Subject: Four-way 15/25 kV deadbreak junction for our vaults

We run an underground cable network and need a junction bar that ties four cable elbows of one phase together on a vault wall, with its own tilting wall bracket. Crews work on it dead, often in cramped vaults that flood. We expect to buy 2,000 a year and aim at about 300 dollars each.

The elbows are the IEEE 386 200 A deadbreak type, with a 7.87 mm probe, and sit in line at 101.6 mm centres. Their bails are 3 mm wire hooks, 78 mm apart, that catch 10 to 13 mm behind the cone's shoulder. Ratings are 200 A, 15.2 kV to earth at 60 Hz, 125 kV impulse, and 10 kA for 10 cycles, from -40 to +65 C and under water.

The wall already has two 1/2 inch anchors on a level line, at anything from 450 to 530 mm centres. Some vaults are round, of 1.5 m radius or more. The junction must fit within 640 mm along the wall and stand no more than 175 mm off it without elbows. One person lifts it into place, so 5.5 kg at most.

The crew must be able to set the elbows' angle at least 40 degrees up or down, in steps of 20 degrees or finer, with ordinary spanners, and it must not slip. Four cables hang on the cones with 200 N in all. Pushing an elbow on takes up to 450 N, and nothing may stay bent.

We also need two places to park an elbow on our parking bushings (neck 17 mm, and behind it a foot 30 mm wide and 12 mm thick that reaches 28 mm below the neck's centre), and an earth terminal for wire from 2.6 to 8.4 mm across.

# The design

## What the loads and ratings ask

- **Push:** 450 N along one cone. The worst bending comes from an inner cone, 50.8 mm from the middle. The worst end reaction comes from an outer one.
- **Hanging cables:** 200 N across the cones. I take it at the cone tips, 157 mm off the wall; the cable legs hang a little further out, but the index bolts have strength to spare.
- **Voltage:** 125 kV impulse, under water. Live metal needs solid insulation inside a closed, earthed shield.
- **Fault:** 10 kA for 10 cycles is 0.167 s. The thinnest conductor must take the heat.

The mating cones, their shoulders and the spacing are fixed by the standard and the brief.

## Choosing the layout

| Question | Chosen | Alternative | Why it loses |
|---|---|---|---|
| Insulation | one rubber body, at least 11.5 mm between live metal and shield | bare bar in a sealed box | air needs some 200 mm for 125 kV; the whole depth is 175 |
| Conductor | bar with four brazed posts, about 1 kg of copper | milled from one block | the block, 327 x 22 x 96 mm, weighs 6.2 kg; the price aim rules it out |
| Feet | under the parking places, 576 mm overall | beyond the plate's ends | 567 + 2 x 84 = 735 mm; the limit is 640 |
| Tilt lock | two hole patterns and a bolt | friction clamp alone | an M6 at 7 kN, friction 0.15 and 5 mm mean radius holds 5 Nm between the sheets, and the nut can turn with the plate; each end needs 10 |
| Stiffening the support | 3 mm sheet with a turned-up lip | flat sheet, 6.5 mm | about half a kilo more, which is most of the mass in hand |

## Keeping 15 kV inside rubber

The bar is 22 x 10 mm with 2 mm edge radii. Its section is 217 mm2, so 200 A is 0.9 A/mm2. The posts are 18 mm across, with at least 141 mm2 round the contact's thread, or 1.4 A/mm2.

The shield is a conductive rubber jacket, 3 mm thick round the body. Its collars have a 41 mm bore, which leaves 11.5 mm of EPDM beside the post. The field at the post is 15.2 / (9 x ln(20.5/9)) = 2.1 kV/mm. The bar's rounded edges see more, an estimated 3 kV/mm.

Bar and posts get conductive bonding paint, so a small gap at the copper sees no field. A conductive cover closes the jacket's back after the insulation has cured.

EPDM stays flexible at -40 C and can be squeezed. That gives the mounting: the jacket has four pads, 2.8 mm high, in a 1 mm gap under the main plate. The plate squeezes them by 1.8 mm, which clamps the body against the support and earths the shield.

The pads are not its only earth. At the middle of its upper side the jacket has an earthing eye, 4 mm thick with a 2 mm hole, and a 1.6 mm drain wire runs from it to a bolt on the main plate's upper flange. The eye lies level with the jacket's back and its hole runs the way the mould opens, so it needs a pin but no slide.

## A contact that can be replaced

The rubber body cannot be repaired, but the contacts wear, so they screw out. Each has four fingers with a 7.6 mm bore. The 7.87 mm probe bears on the fingers' edges and spreads each by 0.17 mm, and a bought wire ring adds pressure.

The fingers have 53 mm2 together. At 10 kA that is 189 A/mm2, which heats them by about 40 K in 0.167 s. Chromium copper keeps its spring when warm; plain copper would relax.

## Fine tilt steps in a small joint

The pivot is 56 mm off the wall, on the cones' centre plane, so a push on a cone makes no tilting moment. The hanging cables do: 200 N x 101 mm = 20 Nm.

A single ring of 6.6 mm holes every 20 degrees at 18 mm radius would have the holes only 6.25 mm apart, so they would run together. With 3 mm of metal between them the radius becomes 28 mm, and the nuts no longer fit under the support's return flange, 28.5 mm from the pivot.

Instead the tilt plate has five holes 45 degrees apart and the support has three weld nuts 60 degrees apart. Together they give every 15 degrees up to 45 either way. If one index bolt took the whole moment it would carry 20.2 / 0.018 = 1.1 kN, or 56 MPa in an M6.

To reset the angle, the crew eases two pivot nuts and moves two index bolts. The pivot studs and the index bolts' nuts are welded inside, where no spanner reaches.

## Carrying a 450 N shove

I treat the support as a beam between pivots 400 mm apart, with no help from the plate. The moment is 450 x 149 x 251 / 400 = 42 Nm. The 3 mm back with its 21 mm lip has a section modulus of about 360 mm3, so the stress is about 117 MPa in straight bending, against a yield near 205. A plain 52 x 3 mm back would see 540 MPa.

Foot and tilt plate are separate because of the round vaults. At 1.5 m radius the foot must lean 10 degrees, and it swivels on its two cross bolts. Its slot covers anchors at 441 to 551 mm centres. Turned inward with its tilt plate, it also reaches closer anchors.

## Pieces, materials and processes

At 2,000 a year, laser and press brake avoid stamping dies. The rubber needs moulds at any volume.

| Piece | Material | Process | What it asks of the shape |
|---|---|---|---|
| Main plate, support, tilt plates, feet, stands | stainless 304; 2, 3 and 2.5 mm | laser, bend, drill where needed, passivate | inside radius of one thickness; holes near bends drilled afterwards |
| Jacket | conductive EPDM | injection moulded and cured | open back, 0.5 degree draft, earthing eye level with the back |
| Jacket cover | conductive EPDM | die cut from sheet | flat |
| Insulation | EPDM | injected into the loaded jacket | one-piece cone cavities, so no parting line on a seal |
| Bus bar | copper ETP | sawn and milled | blind cups, smooth back |
| Posts | copper ETP | turned, silvered | well and thread from one end |
| Contacts | copper CuCr1Zr | turned, broached, slit, silvered | key socket right through |
| Ground lug | brass C360 | turned from hexagon bar, tinned | cross hole, flat-bottomed tap hole |

Bought parts are stainless: one size of M6 x 14 bolt throughout (19 of them), flange nuts, weld nuts, two weld studs, spring washers, contact rings, and the lug's clamp screw, washer and nut. Only the drain wire is tinned copper, with a ring terminal.

## Building it from the copper outwards

1. Braze the posts into the bar, silver, mask and paint.
2. Load this into the jacket, inject and cure the insulation, and cement the cover on.
3. Fit the rings to the contacts and screw them in. Test the moulding.
4. Bolt the stands and lug to the main plate.
5. Bolt the tilt plates to the support and the feet to the tilt plates.
6. Pass the cones through the plate from behind. Hook the drain wire through the jacket's eye, bolt its terminal to the plate and twist its tail tight round the wire. Lay the support over the rubber and fit four bolts.

## Check against the brief

| Target | Verdict |
|---|---|
| IEEE 386 cones, 101.6 mm centres | met as drawn; gauge the first mouldings, since rubber shrinks |
| Probe and bail hooks | met: bore clear to 33 mm below the cone tip; hook holes 78 mm apart, 11.5 mm behind the shoulder |
| 200 A; 10 kA for 10 cycles | sections sized; temperature rise and fault forces to be tested |
| 15.2 kV, 125 kV impulse, under water | to be tested |
| -40 to +65 C | to be tested; an estimated 0.5 mm of pad squeeze is left in the worst cold case |
| Anchors at 450 to 530 mm | met, 441 to 551 |
| Round walls, 1.5 m radius | met, feet swivel the 10 degrees |
| 640 mm long, 175 mm deep | met, 576 and 157 on a flat wall (158 at most when tilted); on a 1.5 m round wall the leaning feet add about 15, so the middle stands up to 173 or so off, which is close: the tolerances of bends, feet and rubber must be added up before release |
| 5.5 kg | met, about 4.8 |
| Tilt 40 degrees, steps of 20 | met, 45 in steps of 15 |
| No slip under 200 N | met, pinned, and each index bolt's clamping holds 7 kN x 0.15 x 18 mm = 19 Nm where 10 is needed; hole clearance allows about 2 degrees of play either way if the clamps slacken |
| 450 N push | to be tested; the support's back is under yield at about 117 MPa, but the tilt plates and feet are not worked out, and their stresses must be before release |
| Two parking places, earth wire 2.6 to 8.4 mm | met: an 18 mm slot takes the 17 mm neck and a space of 31 x 18 mm the 30 x 12 mm foot, which lands on the stop 1.5 mm before the neck meets the slot's end; the wire hole is 9 mm and the screw closes to 1 mm |
| About 300 dollars, 2,000 a year | not costed; the brazed conductor, sheet parts without stamping dies and single bolt size serve it |

I accept this trade-off: a damaged moulding is replaced whole.

One hazard stays open: no cone may be live without an elbow or cap on it, and parking an elbow bares one. Neither caps nor a warning sign are in the model yet; the sign must be added before release, and caps too unless the buyer says that the crews carry them.

I don't accept a shield earthed by the squeezed pads alone: if they relax, the jacket can charge up and shock whoever touches it. The eye and the drain wire earth it without them, at the cost of a slightly more complex jacket mould.

design.py (build123d, millimetres) builds the pieces and their assembly, and ends with product, the parts list, where each made piece names the folder of its shop programs. Its other words: bodies: what moves as one, the first standing still; joins: how the copies of a body hold; joints: a tree, each at 0 in the pose drawn; after: joints that move first; holds_by: the pair that keeps a setting, or hand, or load; flexible: thin and springy; stops: copies that meet at the end of a range; order: each copy with the way it comes from, and how far; show: about six seconds of the product at work; stands: false if it is held, hung or bolted down; mounted: what a wall, door or bench holds; comes_out: pulls right out; carries: the load of its use; yearly: how many are made in a year; spec: the ratings, loads, sizes and flows of such a product; tools: tool points with their payload.

FILE: design.py
"""Four-point 200 A, 15/25 kV deadbreak junction on a tilting stainless wall bracket."""
import math

from build123d import *


# Wall frame: X along the junction, Y up in service, Z out from the wall.
POINTS, PITCH = 4, 101.6
SPAN = (POINTS - 1) * PITCH
POINT_X = [i * PITCH - SPAN / 2 for i in range(POINTS)]
SUPPORT_T, HEAVY, LIGHT = 3, 2.5, 2  # sheet thicknesses; each is also its inside bend radius
BOLT_D, BOLT_PITCH, BOLT_HOLE = 6, 1, 6.6
SHORT_BOLT = 14  # also in the stands, where longer tips would bar a socket from the index bolts
BOLT_AF, BOLT_HEAD_H, NUT_H, NUT_FLANGE_D, NUT_FLANGE_H = 10, 4, 6, 14.2, 1.1
WASHER_T = 1.6  # spring washers under the plate's bolts, the index bolts and the drain wire's bolt

# Mating face: IEEE 386 200 A deadbreak (cone A), for a probe of 7.87
CONE_L, CONE_TIP_D, CONE_FOOT_D, CONE_TIP_R = 47.9, 30.9, 32.5, 1.5
COLLAR_D, COLLAR_H, COLLAR_CHAMFER = 48.5, 22.5, 2

# Moulding
BODY_W, BODY_H, BODY_EDGE_R, DRAFT = 52, 41, 1, 0.5
BODY_GAP, SQUEEZE = 1, 1.8  # the plate clears the body and presses four pads, which clamp and earth the jacket
PAD_D, PAD_TOP_D, PAD_Y = 12, 10, 16
JACKET_WALL, NECK_D, NECK_R = 3, 41, 0.8
MOUTH_D, MOUTH_L, FLARE_L, SHIELD_DOWN = 45, 8, 4, 0.5  # the shield thins toward the shoulder
COVER_W = 48  # closes the shield's back once the insulation is cured
EYE_W, EYE_OUT, EYE_T, EYE_HOLE = 10, 9, 4, 2  # earthing eye, level with the back so that the mould needs no slide
EYE_Y = BODY_W / 2 + EYE_OUT - EYE_W / 2
SHOULDER_Z = BODY_H + COLLAR_H
TIP_Z, SHIELD_Z = SHOULDER_Z + CONE_L, SHOULDER_Z - SHIELD_DOWN

# Conductors, brazed into one and screened with conductive bonding paint
BAR_W, BAR_T, BAR_R = 22, 10, 2
CUP_D, CUP_DEPTH, CUP_CHAMFER = 12, 7, 0.5  # blind, so that the bar's back stays smooth
PEG_D, PEG_L = CUP_D - 0.1, CUP_DEPTH - 0.5  # brazing gap, and room for the filler under the peg
BAR_Z = (BODY_H - BAR_T) / 2
POST_Z = BAR_Z + BAR_T
POST_D, POST_L = 18, TIP_Z - POST_Z
WAIST_D, WAIST_FROM, WAIST_TO, WAIST_RAMP = 15, 8, 26, 3
FINE_PITCH, RELIEF_W, RELIEF_DEPTH, THREAD_CHAMFER = 1, 2, 0.75, 0.7
WELL_D, WELL_DEPTH, TAP_DEPTH, DRILL_DEPTH = 15, 36, 18.5, 21
CONTACT_D, CONTACT_L, SHANK_L = 12, 32.5, 15
FLANGE_D, FLANGE_H = 14.5, 3
GRIP_D, GRIP_L, LEAD_IN = 7.6, 3.5, 0.8
CLEAR_D, CLEAR_DEPTH, CLEAR_RAMP = 8.3, 29.5, 1
SLIT_W, SLIT_L = 0.8, 28
SOCKET_AF = 6.1  # for a 6 mm hexagon key, 12 Nm
RING_WIRE, RING_GAP, RING_DOWN, GROOVE_R = 1, 3, 3, 0.6  # groove for DIN 7993 A12
SEAT_Z = TIP_Z - WELL_DEPTH

# Rear support
BACK_Z, SUPPORT_L, LEG_W = 42.5, 400, 52
LIP_Y, LIP_L, LIP_TAPER = 35, 372, 6  # the back is wider along its lower edge
LIP_H, LIP_CUT = 21, 15  # which is turned up as a stiffening lip
RETURN_L, FIX_X, FIX_Y = 21, 187.5, 17.5  # return flanges and their bolts
WELD_NUT_AF, WELD_NUT_H, PILOT_D, PILOT_L, PILOT_HOLE = 11, 5, 7.8, 0.75, 8  # DIN 929 M6, where no spanner reaches
PLATE_BOLTS = [(s * FIX_X, k * FIX_Y) for s in (1, -1) for k in (1, -1)]
BODY_Z = BACK_Z + SUPPORT_T
PLATE_Z = BODY_Z + BODY_H + BODY_GAP
LEG_X, SUPPORT_H = SUPPORT_L / 2, PLATE_Z - BACK_Z

# Tilt joint: the two rings of holes together give steps of 15 degrees
PIVOT_Z, INDEX_R = 56, 18
LEG_ANGLES, TILT_ANGLES = (-60, 0, 60), (-90, -45, 0, 45, 90)
TILT_STUD_L, STUD_HEAD_D, STUD_HEAD_H = 20, 14, 2.2  # the pivot is a DIN 34817 weld screw, its head inside the support
HEAD_D, HEAD_FROM, WEB_W, WEB_R = 56, 40, 36, 1.25
EAR_L, EAR_R, EAR_PLAY = 21, 5, 0.5  # ears inside the foot, with play for the bends that the bolts draw shut

# Feet: slots for 1/2 inch wall bolts at 441 to 551 centres, and down to 254 with the feet turned inward
FOOT_X, FOOT_L, FOOT_W, FOOT_H, FOOT_CUT = 204, 84, 54, 20, 13
FOOT_BOLT_X, FOOT_BOLT_Z = 212.5, 11  # the nut lies clear of the ear's bend
SLOT_X, SLOT_TRAVEL, SLOT_W = 248, 55, 14
EAR_Z, EAR_SPAN = 2 * HEAVY, FOOT_W - 2 * HEAVY - EAR_PLAY

# Main plate
PLATE_L, PLATE_W, PLATE_H, COLLAR_HOLE = 567, 89, 21, 49
EARTH_X, EARTH_DOWN, DRAIN_HOLE, LUG_HOLE = 220, 12, 7, 12.5
TAB_X, TAB_W, TAB_H, CORNER_R = 39, 15, 12, 2
TAB_HOLE, TAB_HOLE_Z, TAB_GAP, TAB_RELIEF = 4, 8, 2.5, 1  # bail hole and window
WINDOW_X, FACE_Z = TAB_X + 1.5 * LIGHT + TAB_RELIEF, PLATE_Z + LIGHT

# Parking stands
STAND_X, STAND_W, STAND_H, STAND_L, STAND_BASE = 248, 35, 20, 40, 70
STAND_PITCH = 55
STAND_ROWS = 22  # two bolts in each flange
PARK_W, PARK_DEPTH, STOP_W = 18, 24, 25
STOP_H = 9  # long enough to span the brake's die
STAND_BOLTS = [(s * STAND_X + k * STAND_PITCH / 2, j * STAND_ROWS / 2) for s in (1, -1) for k in (1, -1) for j in (1, -1)]

# Ground lug for wire from No. 10 solid to No. 1 stranded
LUG_AF, LUG_H, LUG_STUD_L, LUG_THREAD, LUG_PITCH = 16, 24, 15, 10, 1.5
SPIGOT_D, SPIGOT_L, RUN_OUT = 12.2, 1.5, 1.5 * LUG_PITCH
WIRE_D, WIRE_Z, LUG_TAP_Z, ANVIL_Z = 9, 7.5, 6, 3.5  # the wire hole runs on as a groove across the flat anvil
CLAMP_L, DOG_D, DOG_L = 16, 7, 5  # ISO 4028: the dog point reaches past the thread's end
LOCK_WASHER_T, LUG_NUT_H = 2.5, 8.4

# Drain wire from the jacket's eye to the main plate, so that the shield's earth doesn't hang on the pads
DRAIN_D, DRAIN_TAIL = 1.6, 20
CRIMP_D, CRIMP_L, TERMINAL_D, TERMINAL_T = 3, 6, 13, 1

UP = (Align.CENTER, Align.CENTER, Align.MIN)
DOWN = (Align.CENTER, Align.CENTER, Align.MAX)


def point_depth(d):
    """Length of a 118 degree drill point."""
    return d / 2 / math.tan(math.radians(59))


def channel(w, h, t):
    """Section of a channel with its back on the x axis."""
    with BuildSketch() as section:
        with Locations((0, h)):
            RectangleRounded(w, 2 * h, 2 * t)
            RectangleRounded(w - 2 * t, 2 * (h - t), t, mode=Mode.SUBTRACT)
        Rectangle(w, h, align=(Align.CENTER, Align.MIN), mode=Mode.INTERSECT)
    return section.sketch


def index_holes(angles):
    """The index holes of a tilt joint: (across, out from the pivot)."""
    return [(INDEX_R * math.sin(math.radians(a)), INDEX_R * math.cos(math.radians(a))) for a in angles]


def at_points(z=0, stretch=1):
    return Locations(*[(stretch * x, 0, z) for x in POINT_X])


def bar_form():
    with BuildPart() as bar:
        with BuildSketch():
            SlotCenterToCenter(SPAN, BAR_W)
        extrude(amount=BAR_T)
        fillet(bar.faces().filter_by(Plane.XY).edges(), BAR_R)  # no sharp live edge
    return bar.part


def make_bus_bar():
    with BuildPart() as bar:
        add(bar_form())
        with at_points(BAR_T):
            Hole(CUP_D / 2, CUP_DEPTH)
            Cone(CUP_D / 2, CUP_D / 2 + CUP_CHAMFER, CUP_CHAMFER, align=DOWN, mode=Mode.SUBTRACT)
    return bar.part


def threaded_end(d, length):
    """Half outline of a stud below a shoulder, from its tip up through the thread relief."""
    r, c = d / 2, THREAD_CHAMFER
    return [(0, -length), (r - c, -length), (r, c - length), (r, -RELIEF_W), (r - RELIEF_DEPTH, -RELIEF_W), (r - RELIEF_DEPTH, 0)]


def post_form():
    r, waist = POST_D / 2, WAIST_D / 2
    with BuildPart() as post:
        with BuildSketch(Plane.XZ):
            Polygon((0, 0), (r, 0), (r, WAIST_FROM), (waist, WAIST_FROM + WAIST_RAMP), (waist, WAIST_TO - WAIST_RAMP), (r, WAIST_TO),
                    (r, POST_L), (0, POST_L), align=None)
        revolve(axis=Axis.Z)
    return post.part


def make_post():
    core_d, seat = CONTACT_D - FINE_PITCH, POST_L - WELL_DEPTH
    with BuildPart() as post:
        add(post_form())
        Cylinder(PEG_D / 2, PEG_L, align=DOWN)
        chamfer(post.edges().sort_by(Axis.Z)[0], CUP_CHAMFER)
        with Locations((0, 0, seat)):
            Cylinder(WELL_D / 2, WELL_DEPTH, align=UP, mode=Mode.SUBTRACT)
            Cylinder(CONTACT_D / 2, TAP_DEPTH, align=DOWN, mode=Mode.SUBTRACT)
            Cylinder(core_d / 2, DRILL_DEPTH, align=DOWN, mode=Mode.SUBTRACT)
        with Locations((0, 0, seat - DRILL_DEPTH)):
            Cone(0, core_d / 2, point_depth(core_d), align=DOWN, mode=Mode.SUBTRACT)
    return post.part


def make_contact():
    r, land, floor = CONTACT_D / 2, CONTACT_L - GRIP_L, CONTACT_L - CLEAR_DEPTH
    with BuildPart() as contact:
        with BuildSketch(Plane.XZ):
            Polygon(*threaded_end(CONTACT_D, SHANK_L), (FLANGE_D / 2, 0), (FLANGE_D / 2, FLANGE_H), (r, FLANGE_H), (r, CONTACT_L - LEAD_IN),
                    (r - LEAD_IN, CONTACT_L), (0, CONTACT_L), align=None)
            Polygon((0, floor), (CLEAR_D / 2, floor), (CLEAR_D / 2, land - CLEAR_RAMP), (GRIP_D / 2, land), (GRIP_D / 2, CONTACT_L - LEAD_IN),
                    (GRIP_D / 2 + LEAD_IN, CONTACT_L), (0, CONTACT_L), align=None, mode=Mode.SUBTRACT)
            with Locations((r - RING_WIRE / 2 + GROOVE_R, CONTACT_L - RING_DOWN)):
                Circle(GROOVE_R, mode=Mode.SUBTRACT)
        revolve(axis=Axis.Z)
        with BuildSketch(Plane.XY.offset(floor)):
            RegularPolygon(SOCKET_AF / 2, 6, major_radius=False)
        extrude(amount=-floor - SHANK_L, mode=Mode.SUBTRACT)
        with Locations((0, 0, CONTACT_L)):  # four spring fingers
            Box(FLANGE_D, SLIT_W, SLIT_L, align=DOWN, mode=Mode.SUBTRACT)
            Box(SLIT_W, FLANGE_D, SLIT_L, align=DOWN, mode=Mode.SUBTRACT)
    return contact.part


def jacket_room():
    """The room inside the jacket, from the cover up to the shield's edge."""
    roof = BODY_H - JACKET_WALL
    with BuildPart() as room:
        with BuildSketch(Plane.XY.offset(JACKET_WALL)):
            SlotCenterToCenter(SPAN, BODY_W - 2 * JACKET_WALL)
        extrude(amount=roof - JACKET_WALL, taper=DRAFT)
        with BuildSketch(Plane.XY.offset(roof)):
            with at_points():
                Circle(NECK_D / 2)
        extrude(amount=SHIELD_Z - roof)
        fillet(room.edges().filter_by_position(Axis.Z, roof - 0.1, roof + 0.1), NECK_R)
        with at_points(SHIELD_Z - MOUTH_L):
            Cone(NECK_D / 2, MOUTH_D / 2, FLARE_L, align=DOWN)
            Cylinder(MOUTH_D / 2, MOUTH_L, align=UP)
    return room.part


def jacket_form(stretch=1):
    """The outside of the jacket; a mould stretches the spacing of its points."""
    with BuildPart() as form:
        with BuildSketch():
            SlotCenterToCenter(stretch * SPAN, BODY_W)
        extrude(amount=BODY_H, taper=DRAFT)
        fillet(form.faces().filter_by(Plane.XY).edges(), BODY_EDGE_R)
        with at_points(BODY_H, stretch):
            Cylinder(COLLAR_D / 2, SHIELD_Z - BODY_H, align=UP)
        chamfer(form.edges().group_by(Axis.Z)[-1], COLLAR_CHAMFER - SHIELD_DOWN)
        with Locations((0, 0, BODY_H)), GridLocations(2 * stretch * PITCH, 2 * PAD_Y, 2, 2):
            Cone(PAD_D / 2, PAD_TOP_D / 2, BODY_GAP + SQUEEZE, align=UP)
        with BuildSketch():  # earthing eye
            with Locations((0, BODY_W / 2)):
                SlotOverall(2 * EYE_OUT, EYE_W, rotation=90)
            with Locations((0, EYE_Y)):
                Circle(EYE_HOLE / 2, mode=Mode.SUBTRACT)
        extrude(amount=EYE_T)
    return form.part


def make_jacket():
    with BuildPart() as jacket:
        add(jacket_form())
        add(jacket_room(), mode=Mode.SUBTRACT)
        with BuildSketch():  # rebate for the cover
            SlotCenterToCenter(SPAN, COVER_W)
        extrude(amount=JACKET_WALL, mode=Mode.SUBTRACT)
    return jacket.part


def make_jacket_cover():
    with BuildPart() as cover:
        with BuildSketch():
            SlotCenterToCenter(SPAN, COVER_W)
        extrude(amount=JACKET_WALL)
    return cover.part


def cones(stretch=1):
    """The four sealing faces, each with its shoulder; a mould stretches their spacing and length."""
    shoulder_r = COLLAR_D / 2 - COLLAR_CHAMFER
    with BuildPart() as solid:
        with at_points(SHOULDER_Z, stretch):
            Cone(shoulder_r + SHIELD_DOWN, shoulder_r, SHIELD_DOWN, align=DOWN)
            Cone(CONE_FOOT_D / 2, CONE_TIP_D / 2, stretch * CONE_L, align=UP)
        fillet(solid.edges().group_by(Axis.Z)[-1], CONE_TIP_R)
    return solid.part


def conductor_form():
    """Bar and posts as the rubber meets them, in the jacket's frame."""
    with BuildPart() as form:
        with Locations((0, 0, BAR_Z)):
            add(bar_form())
        with at_points(POST_Z):
            add(post_form())
    return form.part


def make_insulation():
    with BuildPart() as insulation:
        add(jacket_room())
        add(cones())
        add(conductor_form(), mode=Mode.SUBTRACT)
    return insulation.part


def lip_root():
    """The flat that widens the support's back as far as the lip's bend."""
    x, y = LIP_L / 2, LIP_Y - 2 * SUPPORT_T
    with BuildSketch() as root:
        Polygon((-x, -y), (x, -y), (x + LIP_TAPER, -LEG_W / 2), (-x - LIP_TAPER, -LEG_W / 2), align=None)
    return root.sketch


def make_rear_support():
    """z = 0 is its back."""
    with BuildPart() as support:
        with BuildSketch(Plane.XZ):
            with Locations((0, SUPPORT_H / 2)):
                RectangleRounded(SUPPORT_L, SUPPORT_H, 2 * SUPPORT_T)
                RectangleRounded(SUPPORT_L - 2 * SUPPORT_T, SUPPORT_H - 2 * SUPPORT_T, SUPPORT_T, mode=Mode.SUBTRACT)
            with Locations((0, SUPPORT_H)):
                Rectangle(SUPPORT_L - 2 * RETURN_L, SUPPORT_H, mode=Mode.SUBTRACT)
        extrude(amount=LEG_W / 2, both=True)
        extrude(lip_root(), amount=SUPPORT_T, dir=(0, 0, 1))
        with BuildSketch(Plane.YZ):
            add(channel(2 * LIP_Y, LIP_H, SUPPORT_T))
            Rectangle(2 * LIP_Y, 2 * LIP_H, align=(Align.MIN, Align.CENTER), mode=Mode.SUBTRACT)
        extrude(amount=LIP_L / 2, both=True)
        chamfer(support.edges().filter_by(Axis.Y).filter_by_position(Axis.Z, LIP_H - 0.1, LIP_H + 0.1), LIP_CUT)
        with BuildSketch(Plane.YZ):
            with Locations((0, PIVOT_Z - BACK_Z)):
                Circle(BOLT_HOLE / 2)
                with Locations(*index_holes(LEG_ANGLES)):
                    Circle(PILOT_HOLE / 2)
        extrude(amount=LEG_X, both=True, mode=Mode.SUBTRACT)
        with Locations(*[(x, y, SUPPORT_H) for x, y in PLATE_BOLTS]):
            Hole(PILOT_HOLE / 2, SUPPORT_T)
    return support.part


def tilt_outline():
    """The flat part of a tilt plate: (across, out from the wall)."""
    with BuildSketch() as outline:
        with Locations((0, PIVOT_Z)):
            Circle(HEAD_D / 2)
            Rectangle(HEAD_D, HEAD_D, align=(Align.CENTER, Align.MAX), mode=Mode.SUBTRACT)
            Rectangle(HEAD_D, PIVOT_Z - HEAD_FROM, align=(Align.CENTER, Align.MAX))
        with Locations((0, EAR_Z)):
            Rectangle(WEB_W, HEAD_FROM - EAR_Z, align=(Align.CENTER, Align.MIN))
            Rectangle(EAR_SPAN - 4 * HEAVY, FOOT_H - EAR_Z, align=(Align.CENTER, Align.MIN))
        fillet(outline.vertices().filter_by(lambda v: abs(v.X) < WEB_W / 2 + 0.1 and v.Y > EAR_Z + 1), WEB_R)
        fillet(outline.vertices().filter_by(lambda v: abs(v.X) > HEAD_D / 2 - 0.1 and v.Y < HEAD_FROM + 1), WEB_R)
        with Locations((0, PIVOT_Z)), Locations((0, 0), *index_holes(TILT_ANGLES)):
            Circle(BOLT_HOLE / 2, mode=Mode.SUBTRACT)
    return outline.sketch


def make_tilt_plate():
    """x = 0 is the face against the support, z = 0 the wall."""
    with BuildPart() as plate:
        with BuildSketch(Plane.YZ):
            add(tilt_outline())
        extrude(amount=HEAVY)
        with BuildSketch(Plane.XY.offset(EAR_Z)):
            add(channel(EAR_SPAN, EAR_L, HEAVY), rotation=-90)
        extrude(amount=FOOT_H - EAR_Z)
        fillet(plate.edges().filter_by(Axis.Y).group_by(Axis.X)[-1], EAR_R)
        with Locations(Plane.XZ), Locations((FOOT_BOLT_X - LEG_X, FOOT_BOLT_Z)):
            Hole(BOLT_HOLE / 2)
    return plate.part


def make_foot():
    """x = 0 is its inner end."""
    with BuildPart() as foot:
        with BuildSketch(Plane.YZ):
            add(channel(FOOT_W, FOOT_H, HEAVY))
        extrude(amount=FOOT_L)
        chamfer(foot.edges().filter_by(Axis.Y).group_by(Axis.Z)[-1].group_by(Axis.X)[-1], FOOT_CUT)
        with BuildSketch():
            with Locations((SLOT_X - FOOT_X, 0)):
                SlotCenterToCenter(SLOT_TRAVEL, SLOT_W)
        extrude(amount=HEAVY, mode=Mode.SUBTRACT)
        with Locations(Plane.XZ), Locations((FOOT_BOLT_X - FOOT_X, FOOT_BOLT_Z)):
            Hole(BOLT_HOLE / 2)
    return foot.part


def bail_tab():
    """A tab bent up out of the plate, at +x of a collar."""
    with BuildPart() as tab:
        with BuildSketch(Plane.XZ):
            with Locations((TAB_X - LIGHT / 2 + TAB_H, -LIGHT)):
                add(channel(2 * TAB_H, TAB_H + LIGHT, LIGHT))
            Rectangle(2 * WINDOW_X, 2 * TAB_H, mode=Mode.INTERSECT)
        extrude(amount=TAB_W / 2, both=True)
        fillet(tab.edges().filter_by(Axis.X).group_by(Axis.Z)[-1], CORNER_R)
        with Locations(Plane.YZ), Locations((0, TAB_HOLE_Z)):
            Cylinder(TAB_HOLE / 2, PITCH, mode=Mode.SUBTRACT)
    return tab.part


def make_main_plate():
    """z = 0 is its front face."""
    with BuildPart() as plate:
        with BuildSketch(Plane.YZ):
            add(channel(PLATE_W, PLATE_H, LIGHT), rotation=180)
        extrude(amount=PLATE_L / 2, both=True)
        fillet(plate.edges().filter_by(Axis.Y).group_by(Axis.Z)[0], CORNER_R)
        with BuildSketch():
            with at_points():
                Circle(COLLAR_HOLE / 2)
                Rectangle(2 * WINDOW_X, TAB_W + 2 * TAB_GAP)
            with Locations(*PLATE_BOLTS, *STAND_BOLTS):
                Circle(BOLT_HOLE / 2)
        extrude(amount=-LIGHT, mode=Mode.SUBTRACT)
        with at_points(), PolarLocations(0, 2):
            add(bail_tab())
        for d, side in ((DRAIN_HOLE, -1), (LUG_HOLE, 1)):
            with BuildSketch(Plane.XZ):
                with Locations((EARTH_X, -EARTH_DOWN), (-EARTH_X, -EARTH_DOWN)):
                    Circle(d / 2)
            extrude(amount=side * PLATE_W / 2, mode=Mode.SUBTRACT)
        with BuildSketch(Plane.XZ):  # weld nut for the drain wire
            with Locations((0, -EARTH_DOWN)):
                Circle(PILOT_HOLE / 2)
        extrude(amount=-PLATE_W / 2, mode=Mode.SUBTRACT)
    return plate.part


def make_parking_stand():
    with BuildPart() as stand:
        with BuildSketch(Plane.XZ) as section:
            Rectangle(STAND_BASE, LIGHT, align=(Align.CENTER, Align.MIN))
            Rectangle(STAND_W, STAND_H, align=(Align.CENTER, Align.MIN))
            Rectangle(STAND_W - 2 * LIGHT, STAND_H - LIGHT, align=(Align.CENTER, Align.MIN), mode=Mode.SUBTRACT)
            for z, radius in ((LIGHT, LIGHT), (STAND_H - LIGHT, LIGHT), (0, 2 * LIGHT), (STAND_H, 2 * LIGHT)):
                fillet([v for v in section.vertices() if abs(v.X) < STAND_W / 2 + 0.1 and abs(v.Y - z) < 0.1], radius)
        extrude(amount=STAND_L / 2, both=True)
        with BuildSketch(Plane.YZ):  # stop for the parking bushing
            with Locations((-STAND_L / 2 - 2 * LIGHT + STOP_H, STAND_H)):
                add(channel(2 * STOP_H, STOP_H, LIGHT), rotation=180)
                Rectangle(2 * STOP_H, 2 * STOP_H, align=(Align.MIN, Align.CENTER), mode=Mode.SUBTRACT)
        extrude(amount=STOP_W / 2, both=True)
        with BuildSketch(Plane.XY.offset(STAND_H)):
            with Locations((0, STAND_L / 2)):
                SlotOverall(2 * PARK_DEPTH, PARK_W, rotation=90)
        extrude(amount=-LIGHT, mode=Mode.SUBTRACT)
        with GridLocations(STAND_PITCH, STAND_ROWS, 2, 2):
            Hole(BOLT_HOLE / 2)
    return stand.part


def make_ground_lug():
    core_d = LUG_THREAD - LUG_PITCH
    with BuildPart() as lug:
        with BuildSketch():
            RegularPolygon(LUG_AF / 2, 6, major_radius=False)
        extrude(amount=LUG_H)
        Cylinder(SPIGOT_D / 2, SPIGOT_L, align=DOWN)
        Cylinder(LUG_THREAD / 2, LUG_STUD_L, align=DOWN)
        chamfer(lug.edges().sort_by(Axis.Z)[0], THREAD_CHAMFER)
        with Locations((0, 0, LUG_H)):
            CounterBoreHole(core_d / 2, LUG_THREAD / 2, LUG_H - LUG_TAP_Z, LUG_H - ANVIL_Z)
        with Locations(Plane.XZ), Locations((0, WIRE_Z)):
            Hole(WIRE_D / 2)
    return lug.part


def hexagon(af, h):
    with BuildPart() as head:
        with BuildSketch():
            RegularPolygon(af / 2, 6, major_radius=False)
        extrude(amount=h)
        Cone(af / 2 + 2 * h, af / 2, h, align=UP, mode=Mode.INTERSECT)
    return head.part


def make_bolt(length, head):
    with BuildPart() as bolt:
        Cylinder(BOLT_D / 2, length, align=DOWN)
        chamfer(bolt.edges().sort_by(Axis.Z)[0], 0.6)
        add(head)
    return bolt.part


def make_flange_nut():
    with BuildPart() as nut:
        add(hexagon(BOLT_AF, NUT_H))
        Cylinder(NUT_FLANGE_D / 2, NUT_FLANGE_H, align=UP)
        with Locations((0, 0, NUT_FLANGE_H)):
            Cone(NUT_FLANGE_D / 2, BOLT_AF / 2, 0.9, align=UP)
        Hole(BOLT_D / 2)
    return nut.part


def make_weld_nut():
    with BuildPart() as nut:
        add(hexagon(WELD_NUT_AF, WELD_NUT_H))
        Cylinder(PILOT_D / 2, PILOT_L, align=DOWN)
        Hole(BOLT_D / 2)
    return nut.part


def make_lug_nut():
    with BuildPart() as nut:
        add(hexagon(LUG_AF, LUG_NUT_H))
        Hole(LUG_THREAD / 2)
    return nut.part


def make_lock_washer(bore, d, t):
    with BuildPart() as washer:
        Cylinder(d / 2, t, align=UP)
        Hole(bore / 2)
        with Locations(Location((d / 2, 0, t / 2), (30, 0, 0))):
            Box(d / 2, 0.4, 4 * t, mode=Mode.SUBTRACT)
    return washer.part


def make_clamp_screw():
    with BuildPart() as screw:
        Cylinder(LUG_THREAD / 2, CLAMP_L - DOG_L, align=DOWN)
        chamfer(screw.edges().sort_by(Axis.Z)[0], THREAD_CHAMFER)
        Cylinder(DOG_D / 2, CLAMP_L, align=DOWN)
        with BuildSketch():
            RegularPolygon(LUG_THREAD / 4, 6, major_radius=False)
        extrude(amount=-0.4 * LUG_THREAD, mode=Mode.SUBTRACT)
    return screw.part


def make_contact_ring():
    gap = math.degrees(2 * math.asin(RING_GAP / CONTACT_D))
    with BuildPart() as ring:
        Torus(CONTACT_D / 2, RING_WIRE / 2, major_angle=360 - gap, rotation=(0, 0, gap / 2))
    return ring.part


def make_drain_wire():
    """z = 0 is the terminal's seat, y runs toward the wall; the tail is drawn open, before it is twisted round the wire."""
    turn, crimp = FACE_Z - EARTH_DOWN - BODY_Z, TERMINAL_D / 2 - 0.5 + CRIMP_L
    lead, tail = CRIMP_D / 2 + 0.1, EYE_Y - PLATE_W / 2
    with BuildPart() as wire:
        with BuildSketch(Plane.XZ.offset(-turn)):
            with Locations((0, tail)):
                Circle(DRAIN_D / 2)
        revolve(axis=Axis((0, turn, (lead + tail) / 2), (1, 0, 0)), revolution_arc=180)
        for z, d, start, length in ((tail, DRAIN_D, turn, DRAIN_TAIL), (lead, DRAIN_D, turn, turn - crimp + CRIMP_L / 2),
                                    (lead, CRIMP_D, crimp, CRIMP_L)):
            with BuildSketch(Plane.XZ.offset(-start)):
                with Locations((0, z)):
                    Circle(d / 2)
            extrude(amount=length)
        Cylinder(TERMINAL_D / 2, TERMINAL_T, align=UP)
        Hole(BOLT_HOLE / 2)
    return wire.part


MID = FOOT_X + FOOT_L
WALL = Plane((0, 0, MID), x_dir=(0, 0, 1), z_dir=(1, 0, 0)).location
BODY = WALL * Pos(0, 0, BODY_Z)
ENDS = [WALL, WALL * Rot(Z=180)]
INWARD, OUTWARD, BEHIND = Rot(Y=-90), Rot(Y=90), Rot(X=180)
SIDES = [end * Pos(FOOT_BOLT_X, 0, FOOT_BOLT_Z) * Rot(X=a) for end in ENDS for a in (-90, 90)]
WELD_NUTS = [end * Pos(LEG_X - SUPPORT_T, y, PIVOT_Z + z) * INWARD for end in ENDS for y, z in index_holes(LEG_ANGLES)]
WELD_NUTS += [WALL * Pos(x, y, PLATE_Z - SUPPORT_T) * BEHIND for x, y in PLATE_BOLTS]
PIVOTS = [end * Pos(LEG_X, 0, PIVOT_Z) * OUTWARD for end in ENDS]
INDEXES = [end * Pos(LEG_X + HEAVY, 0, PIVOT_Z + INDEX_R) * OUTWARD for end in ENDS]  # heads outside, where a socket reaches
LUG = WALL * Pos(-EARTH_X, -PLATE_W / 2, FACE_Z - EARTH_DOWN) * Rot(X=90)
DRAIN = WALL * Pos(0, PLATE_W / 2, FACE_Z - EARTH_DOWN) * Rot(X=-90)
DRAIN_BOLT = DRAIN * Pos(0, 0, TERMINAL_T)
WELD_NUTS += [DRAIN * Pos(0, 0, -LIGHT) * BEHIND]

if __name__ == "__main__":
    post, contact, ring = make_post(), make_contact(), make_contact_ring()
    foot, tilt_plate, stand = make_foot(), make_tilt_plate(), make_parking_stand()
    short_bolt = make_bolt(SHORT_BOLT, hexagon(BOLT_AF, BOLT_HEAD_H))
    stud = make_bolt(TILT_STUD_L, Cylinder(STUD_HEAD_D / 2, STUD_HEAD_H, align=UP))
    nut, weld_nut, washer = make_flange_nut(), make_weld_nut(), make_lock_washer(6.1, 9.9, WASHER_T)
    assembly = Compound(children=[
        *[end * Pos(FOOT_X, 0, 0) * foot for end in ENDS],  # Foot
        *[end * Pos(LEG_X, 0, 0) * tilt_plate for end in ENDS],  # Tilt plate
        WALL * Pos(0, 0, BACK_Z) * make_rear_support(),  # Rear support-1
        WALL * Pos(0, 0, FACE_Z) * make_main_plate(),  # Main plate-1
        *[WALL * Pos(x, 0, FACE_Z) * stand for x in (STAND_X, -STAND_X)],  # Parking stand
        BODY * make_jacket(),  # Jacket-1
        BODY * make_jacket_cover(),  # Jacket cover-1
        BODY * make_insulation(),  # Insulation-1
        BODY * Pos(0, 0, BAR_Z) * make_bus_bar(),  # Bus bar-1
        *[BODY * Pos(x, 0, POST_Z) * post for x in POINT_X],  # Post
        *[BODY * Pos(x, 0, SEAT_Z) * contact for x in POINT_X],  # Contact
        *[BODY * Pos(x, 0, SEAT_Z + CONTACT_L - RING_DOWN) * ring for x in POINT_X],  # Contact ring
        LUG * make_ground_lug(),  # Ground lug-1
        LUG * Pos(0, 0, WIRE_Z + WIRE_D / 2 + CLAMP_L) * make_clamp_screw(),  # Clamp screw-1
        LUG * BEHIND * Pos(0, 0, LIGHT) * make_lock_washer(10.2, 16, LOCK_WASHER_T),  # Lock washer-1
        LUG * BEHIND * Pos(0, 0, LIGHT + LOCK_WASHER_T) * make_lug_nut(),  # Lug nut-1
        DRAIN * make_drain_wire(),  # Drain wire-1
        *[place * weld_nut for place in WELD_NUTS],  # Weld nut
        *[place * Pos(0, 0, -SUPPORT_T) * BEHIND * stud for place in PIVOTS],  # Tilt stud
        *[place * Pos(0, 0, HEAVY) * nut for place in PIVOTS],  # Nut
        *[side * Pos(0, 0, FOOT_W / 2) * short_bolt for side in SIDES],  # Short bolt
        *[side * Pos(0, 0, EAR_SPAN / 2 - HEAVY) * BEHIND * nut for side in SIDES],  # Nut
        *[WALL * Pos(x, y, FACE_Z) * washer for x, y in PLATE_BOLTS],  # Spring washer
        *[WALL * Pos(x, y, FACE_Z + WASHER_T) * short_bolt for x, y in PLATE_BOLTS],  # Short bolt
        *[WALL * Pos(x, y, FACE_Z + LIGHT) * short_bolt for x, y in STAND_BOLTS],  # Short bolt
        *[WALL * Pos(x, y, PLATE_Z) * BEHIND * nut for x, y in STAND_BOLTS],  # Nut
        *[place * washer for place in INDEXES + [DRAIN_BOLT]],  # Spring washer
        *[place * Pos(0, 0, WASHER_T) * short_bolt for place in INDEXES + [DRAIN_BOLT]],  # Short bolt
    ])


def copies(name, *numbers):
    return [f"{name}-{n}" for n in numbers]


def thread(male, d, pitch, z_from, z_to):
    return {"male": male, "d": d, "pitch": pitch, "from": [0, 0, z_from], "to": [0, 0, z_to]}


def put(names, way, travel):
    return {"put": names, "from": way, "travel": travel}


def stainless(folder):
    return {"folder": folder, "material": "stainless steel 304", "finish": "stainless steel"}


def a2(name, **more):
    return {"bought": name, "material": "stainless steel 304", "finish": "stainless steel", **more}


FOUR = range(1, POINTS + 1)
POSTS, CONTACTS, RINGS = copies("Post", *FOUR), copies("Contact", *FOUR), copies("Contact ring", *FOUR)
WELDED, STUDS, WASHERS = copies("Weld nut", *range(1, 11)), copies("Tilt stud", 1, 2), copies("Spring washer", *FOUR)
STAND_SCREWS, STAND_NUTS = copies("Short bolt", *range(9, 17)), copies("Nut", *range(7, 15))
FRONT, BACK, NEAR, FAR, TOP, BOTTOM = [1, 0, 0], [-1, 0, 0], [0, -1, 0], [0, 1, 0], [0, 0, 1], [0, 0, -1]
SWING = [-69, 68]  # unpinned and off the wall, until the flange meets the feet or the lug a bolt; it is set within 45 either way
UNSCREW, NUT_OFF = 360 * SHORT_BOLT / BOLT_PITCH, 360 * (TILT_STUD_L - SUPPORT_T - HEAVY) / BOLT_PITCH
UNPINNED = {"upper index": UNSCREW, "lower index": UNSCREW, "upper pivot": 180, "lower pivot": 180}
CLAMP_IN = 360 * (WIRE_Z + WIRE_D / 2 + DOG_L - LUG_TAP_Z - 2 * LUG_PITCH) / LUG_PITCH  # full thread ends two pitches above the tap's tip

product = {
    "name": "Four-point 200 A deadbreak junction with bracket",
    "yearly": 2000,
    "pieces": {
        "Foot": stainless("foot"),
        "Tilt plate": stainless("tilt_plate"),
        "Rear support": stainless("rear_support"),
        "Main plate": stainless("main_plate"),
        "Parking stand": stainless("parking_stand"),
        "Jacket": {"folder": "jacket", "material": "rubber EPDM", "finish": "black rubber"},
        "Jacket cover": {"folder": "jacket_cover", "material": "rubber EPDM", "finish": "black rubber"},
        "Insulation": {"folder": "insulation", "material": "rubber EPDM", "finish": "#58585a plastic"},
        "Bus bar": {"folder": "bus_bar", "material": "copper ETP", "finish": "black paint"},
        "Post": {"folder": "post", "material": "copper ETP", "finish": "silver",
                 "threads": [thread(False, CONTACT_D, FINE_PITCH, POST_L - WELL_DEPTH, POST_L - WELL_DEPTH - TAP_DEPTH)]},
        "Contact": {"folder": "contact", "material": "copper CuCr1Zr", "finish": "silver",
                    "threads": [thread(True, CONTACT_D, FINE_PITCH, -RELIEF_W, -SHANK_L)]},
        "Ground lug": {"folder": "ground_lug", "material": "brass C360", "finish": "tin",
                       "threads": [thread(True, LUG_THREAD, LUG_PITCH, -SPIGOT_L - RUN_OUT, -LUG_STUD_L),
                                   thread(False, LUG_THREAD, LUG_PITCH, LUG_H, LUG_TAP_Z)]},
        "Contact ring": {"bought": "round wire snap ring DIN 7993 A12, on a shaft 12, wire 1, stainless 1.4310",
                         "material": "stainless spring steel 301", "finish": "stainless steel", "grams": 0.21, "flexible": True},
        "Short bolt": a2(f"ISO4017 M6x{SHORT_BOLT}"),
        "Nut": a2("serrated flange nut M6, stainless A2, DIN 6923", grams=3.8, threads=[thread(False, BOLT_D, BOLT_PITCH, 0, NUT_H)]),
        "Weld nut": a2("hexagon weld nut M6, stainless A2, DIN 929", grams=2.8, threads=[thread(False, BOLT_D, BOLT_PITCH, -PILOT_L, WELD_NUT_H)]),
        "Tilt stud": a2(f"weld screw M6x{TILT_STUD_L}, stainless A2, DIN 34817", grams=6.3, threads=[thread(True, BOLT_D, BOLT_PITCH, 0, -TILT_STUD_L)]),
        "Spring washer": a2("spring lock washer M6, DIN 7980, stainless, 6.1 x 9.9 x 1.6", grams=0.6),
        "Clamp screw": a2(f"dog point set screw M10x{CLAMP_L}, stainless A2, ISO 4028", grams=6.5,
                          threads=[thread(True, LUG_THREAD, LUG_PITCH, 0, DOG_L - CLAMP_L)]),
        "Lock washer": a2("spring lock washer M10, DIN 7980, stainless, 10.2 x 16 x 2.5", grams=2.3),
        "Lug nut": a2("ISO4032 M10"),
        "Drain wire": {"bought": "drain wire, tinned copper 1.6 mm (14 AWG), with M6 ring terminal",
                       "material": "copper ETP", "finish": "tin", "grams": 2.5},
    },
    "bodies": {
        # With its bolts slack a foot swivels to a curved wall, or is refitted inward with its tilt plate; here it is bolted fast
        "wall": ["Foot-1", "Foot-2", "Tilt plate-1", "Tilt plate-2"],
        "junction": ["Rear support-1", "Main plate-1", "Parking stand-1", "Parking stand-2", "Jacket-1", "Jacket cover-1", "Insulation-1",
                     "Bus bar-1", *POSTS, *CONTACTS, *RINGS, "Ground lug-1", "Lock washer-1", "Lug nut-1", *WELDED, *WASHERS,
                     *copies("Short bolt", 5, 6, 7, 8), *STAND_SCREWS, *STAND_NUTS, *STUDS,
                     "Drain wire-1", "Weld nut-11", "Spring washer-7", "Short bolt-19"],
        "upper bolt": ["Short bolt-17", "Spring washer-5"], "lower bolt": ["Short bolt-18", "Spring washer-6"],
        "upper nut": ["Nut-1"], "lower nut": ["Nut-2"], "clamp screw": ["Clamp screw-1"],
    },
    "joins": [
        *[[post, "Bus bar-1", "solder"] for post in POSTS],  # hard brazed by torch with CuP 284 (15% silver), the wells chilled in the jig
        *[["Insulation-1", copy, "overmould"] for copy in ["Jacket-1", "Bus bar-1", *POSTS]],
        *[["Jacket cover-1", copy, "glue"] for copy in ["Jacket-1", "Insulation-1"]],  # conductive vulcanising cement
        *[[copy, "Rear support-1", "weld"] for copy in WELDED + STUDS],  # projection welds
        ["Weld nut-11", "Main plate-1", "weld"],  # for the drain wire's bolt
    ],
    "joints": [
        # For 15 and 30 degrees the index bolts go into other weld nuts
        {"name": "tilt", "type": "hinge", "on": "wall", "moves": "junction", "at": [PIVOT_Z, 0, MID], "axis": TOP, "range": SWING,
         "after": UNPINNED, "holds_by": ["Short bolt-17", "Tilt plate-1"]},
        *[{"name": f"{end} {name}", "type": "screw", "on": "junction", "moves": f"{end} {body}", "at": [x, 0, MID], "axis": way,
           "pitch": BOLT_PITCH, "range": [0, turn], "comes_out": True} for end, way in (("upper", TOP), ("lower", BOTTOM))
          for name, body, x, turn in (("index", "bolt", PIVOT_Z + INDEX_R, UNSCREW), ("pivot", "nut", PIVOT_Z, NUT_OFF))],
        {"name": "wire clamp", "type": "screw", "on": "junction", "moves": "clamp screw", "at": LUG.position, "axis": NEAR,
         "pitch": LUG_PITCH, "range": [0, CLAMP_IN]},
    ],
    "stops": [{"joint": "tilt", "at": SWING[0], "between": ["Main plate-1", "Foot-1"]},
              {"joint": "tilt", "at": SWING[1], "between": ["Ground lug-1", "Short bolt-3"]}],
    "order": [
        {"group": "moulding", "steps": [
            {"group": "conductor", "steps": [{"put": ["Bus bar-1"]}, put(POSTS, FRONT, 20)]},
            {"put": ["Jacket-1"]}, put(["@conductor"], BACK, 120),
            put(["Insulation-1"], BACK, 120),  # it is injected through the jacket's open back and cured in place
            put(["Jacket cover-1"], BACK, 10),
            *[step for c, r in zip(CONTACTS, RINGS) for step in (
                {"group": c.lower(), "steps": [{"put": [c]}, put([r], FRONT, 10)]}, put(["@" + c.lower()], FRONT, 50))]]},
        {"group": "bracket", "steps": [
            {"put": ["Rear support-1"]}, put(WELDED[:3] + STUDS[:1], BOTTOM, 25), put(WELDED[3:6] + STUDS[1:], TOP, 25),
            {"put": WELDED[6:8], "path": [[-2, 0, 0], [0, 0, -30]]}, {"put": WELDED[8:], "path": [[-2, 0, 0], [0, 0, 30]]},
            put(["Tilt plate-1"], TOP, 25), put(["Nut-1", "Spring washer-5"], TOP, 20), put(["Short bolt-17"], TOP, 20),
            put(["Tilt plate-2"], BOTTOM, 25), put(["Nut-2", "Spring washer-6"], BOTTOM, 20), put(["Short bolt-18"], BOTTOM, 20),
            put(["Foot-1", "Foot-2"], BACK, 25), put(copies("Short bolt", 1, 4), NEAR, 20), put(copies("Short bolt", 2, 3), FAR, 20),
            {"put": copies("Nut", 3, 6), "path": [[0, 10, 0], [30, 0, 0]]}, {"put": copies("Nut", 4, 5), "path": [[0, -10, 0], [30, 0, 0]]}]},
        {"put": ["Main plate-1"]}, put(["Weld nut-11"], FAR, 20), put(["Parking stand-1", "Parking stand-2"], FRONT, 20),
        put(STAND_SCREWS, FRONT, 25), put(STAND_NUTS, BACK, 20),
        put(["Ground lug-1"], FAR, 20), put(["Lock washer-1"], NEAR, 16), put(["Lug nut-1"], NEAR, 14), put(["Clamp screw-1"], FAR, 15),
        put(["@moulding"], BACK, 100),
        put(["Drain wire-1"], BACK, 60), put(["Spring washer-7"], NEAR, 10), put(["Short bolt-19"], NEAR, 20),
        put(["@bracket"], BACK, 60),
        put(WASHERS, FRONT, 10), put(copies("Short bolt", 5, 6, 7, 8), FRONT, 20),
    ],
    "show": [{"move": UNPINNED, "seconds": 1.2}, {"move": {"tilt": 45}, "seconds": 1.2}, {"move": {"tilt": -45}, "seconds": 2},
             {"move": dict.fromkeys(UNPINNED, 0), "seconds": 1.2}],
    "carries": [{"on": ["Insulation-1"], "newtons": 200, "way": FAR}],  # four elbows with their cables, hanging on the cones
    "stands": False,
    "mounted": ["Foot-1", "Foot-2"],
    "spec": {"mates": [["Insulation-1", "cone A", [BODY_Z + SHOULDER_Z, 0, MID + x], FRONT] for x in POINT_X]
             + [[foot, "wall, 1/2 in bolt"] for foot in copies("Foot", 1, 2)],
             "size": [2 * MID, None, BODY_Z + TIP_Z],
             "volts": 15200, "amps": 200, "hz": 60, "ka": 10, "bil_kv": 125, "watts_lost": 5, "grams": 4800,
             "swap": {"pull": FRONT, "grip": "Main plate-1", "live": False, "tools": True},
             "loads": [{"on": "Insulation-1", "newtons": 450, "way": BACK, "at": [BODY_Z + SHOULDER_Z, 0, MID + PITCH / 2]}]},  # an elbow pushed on
}
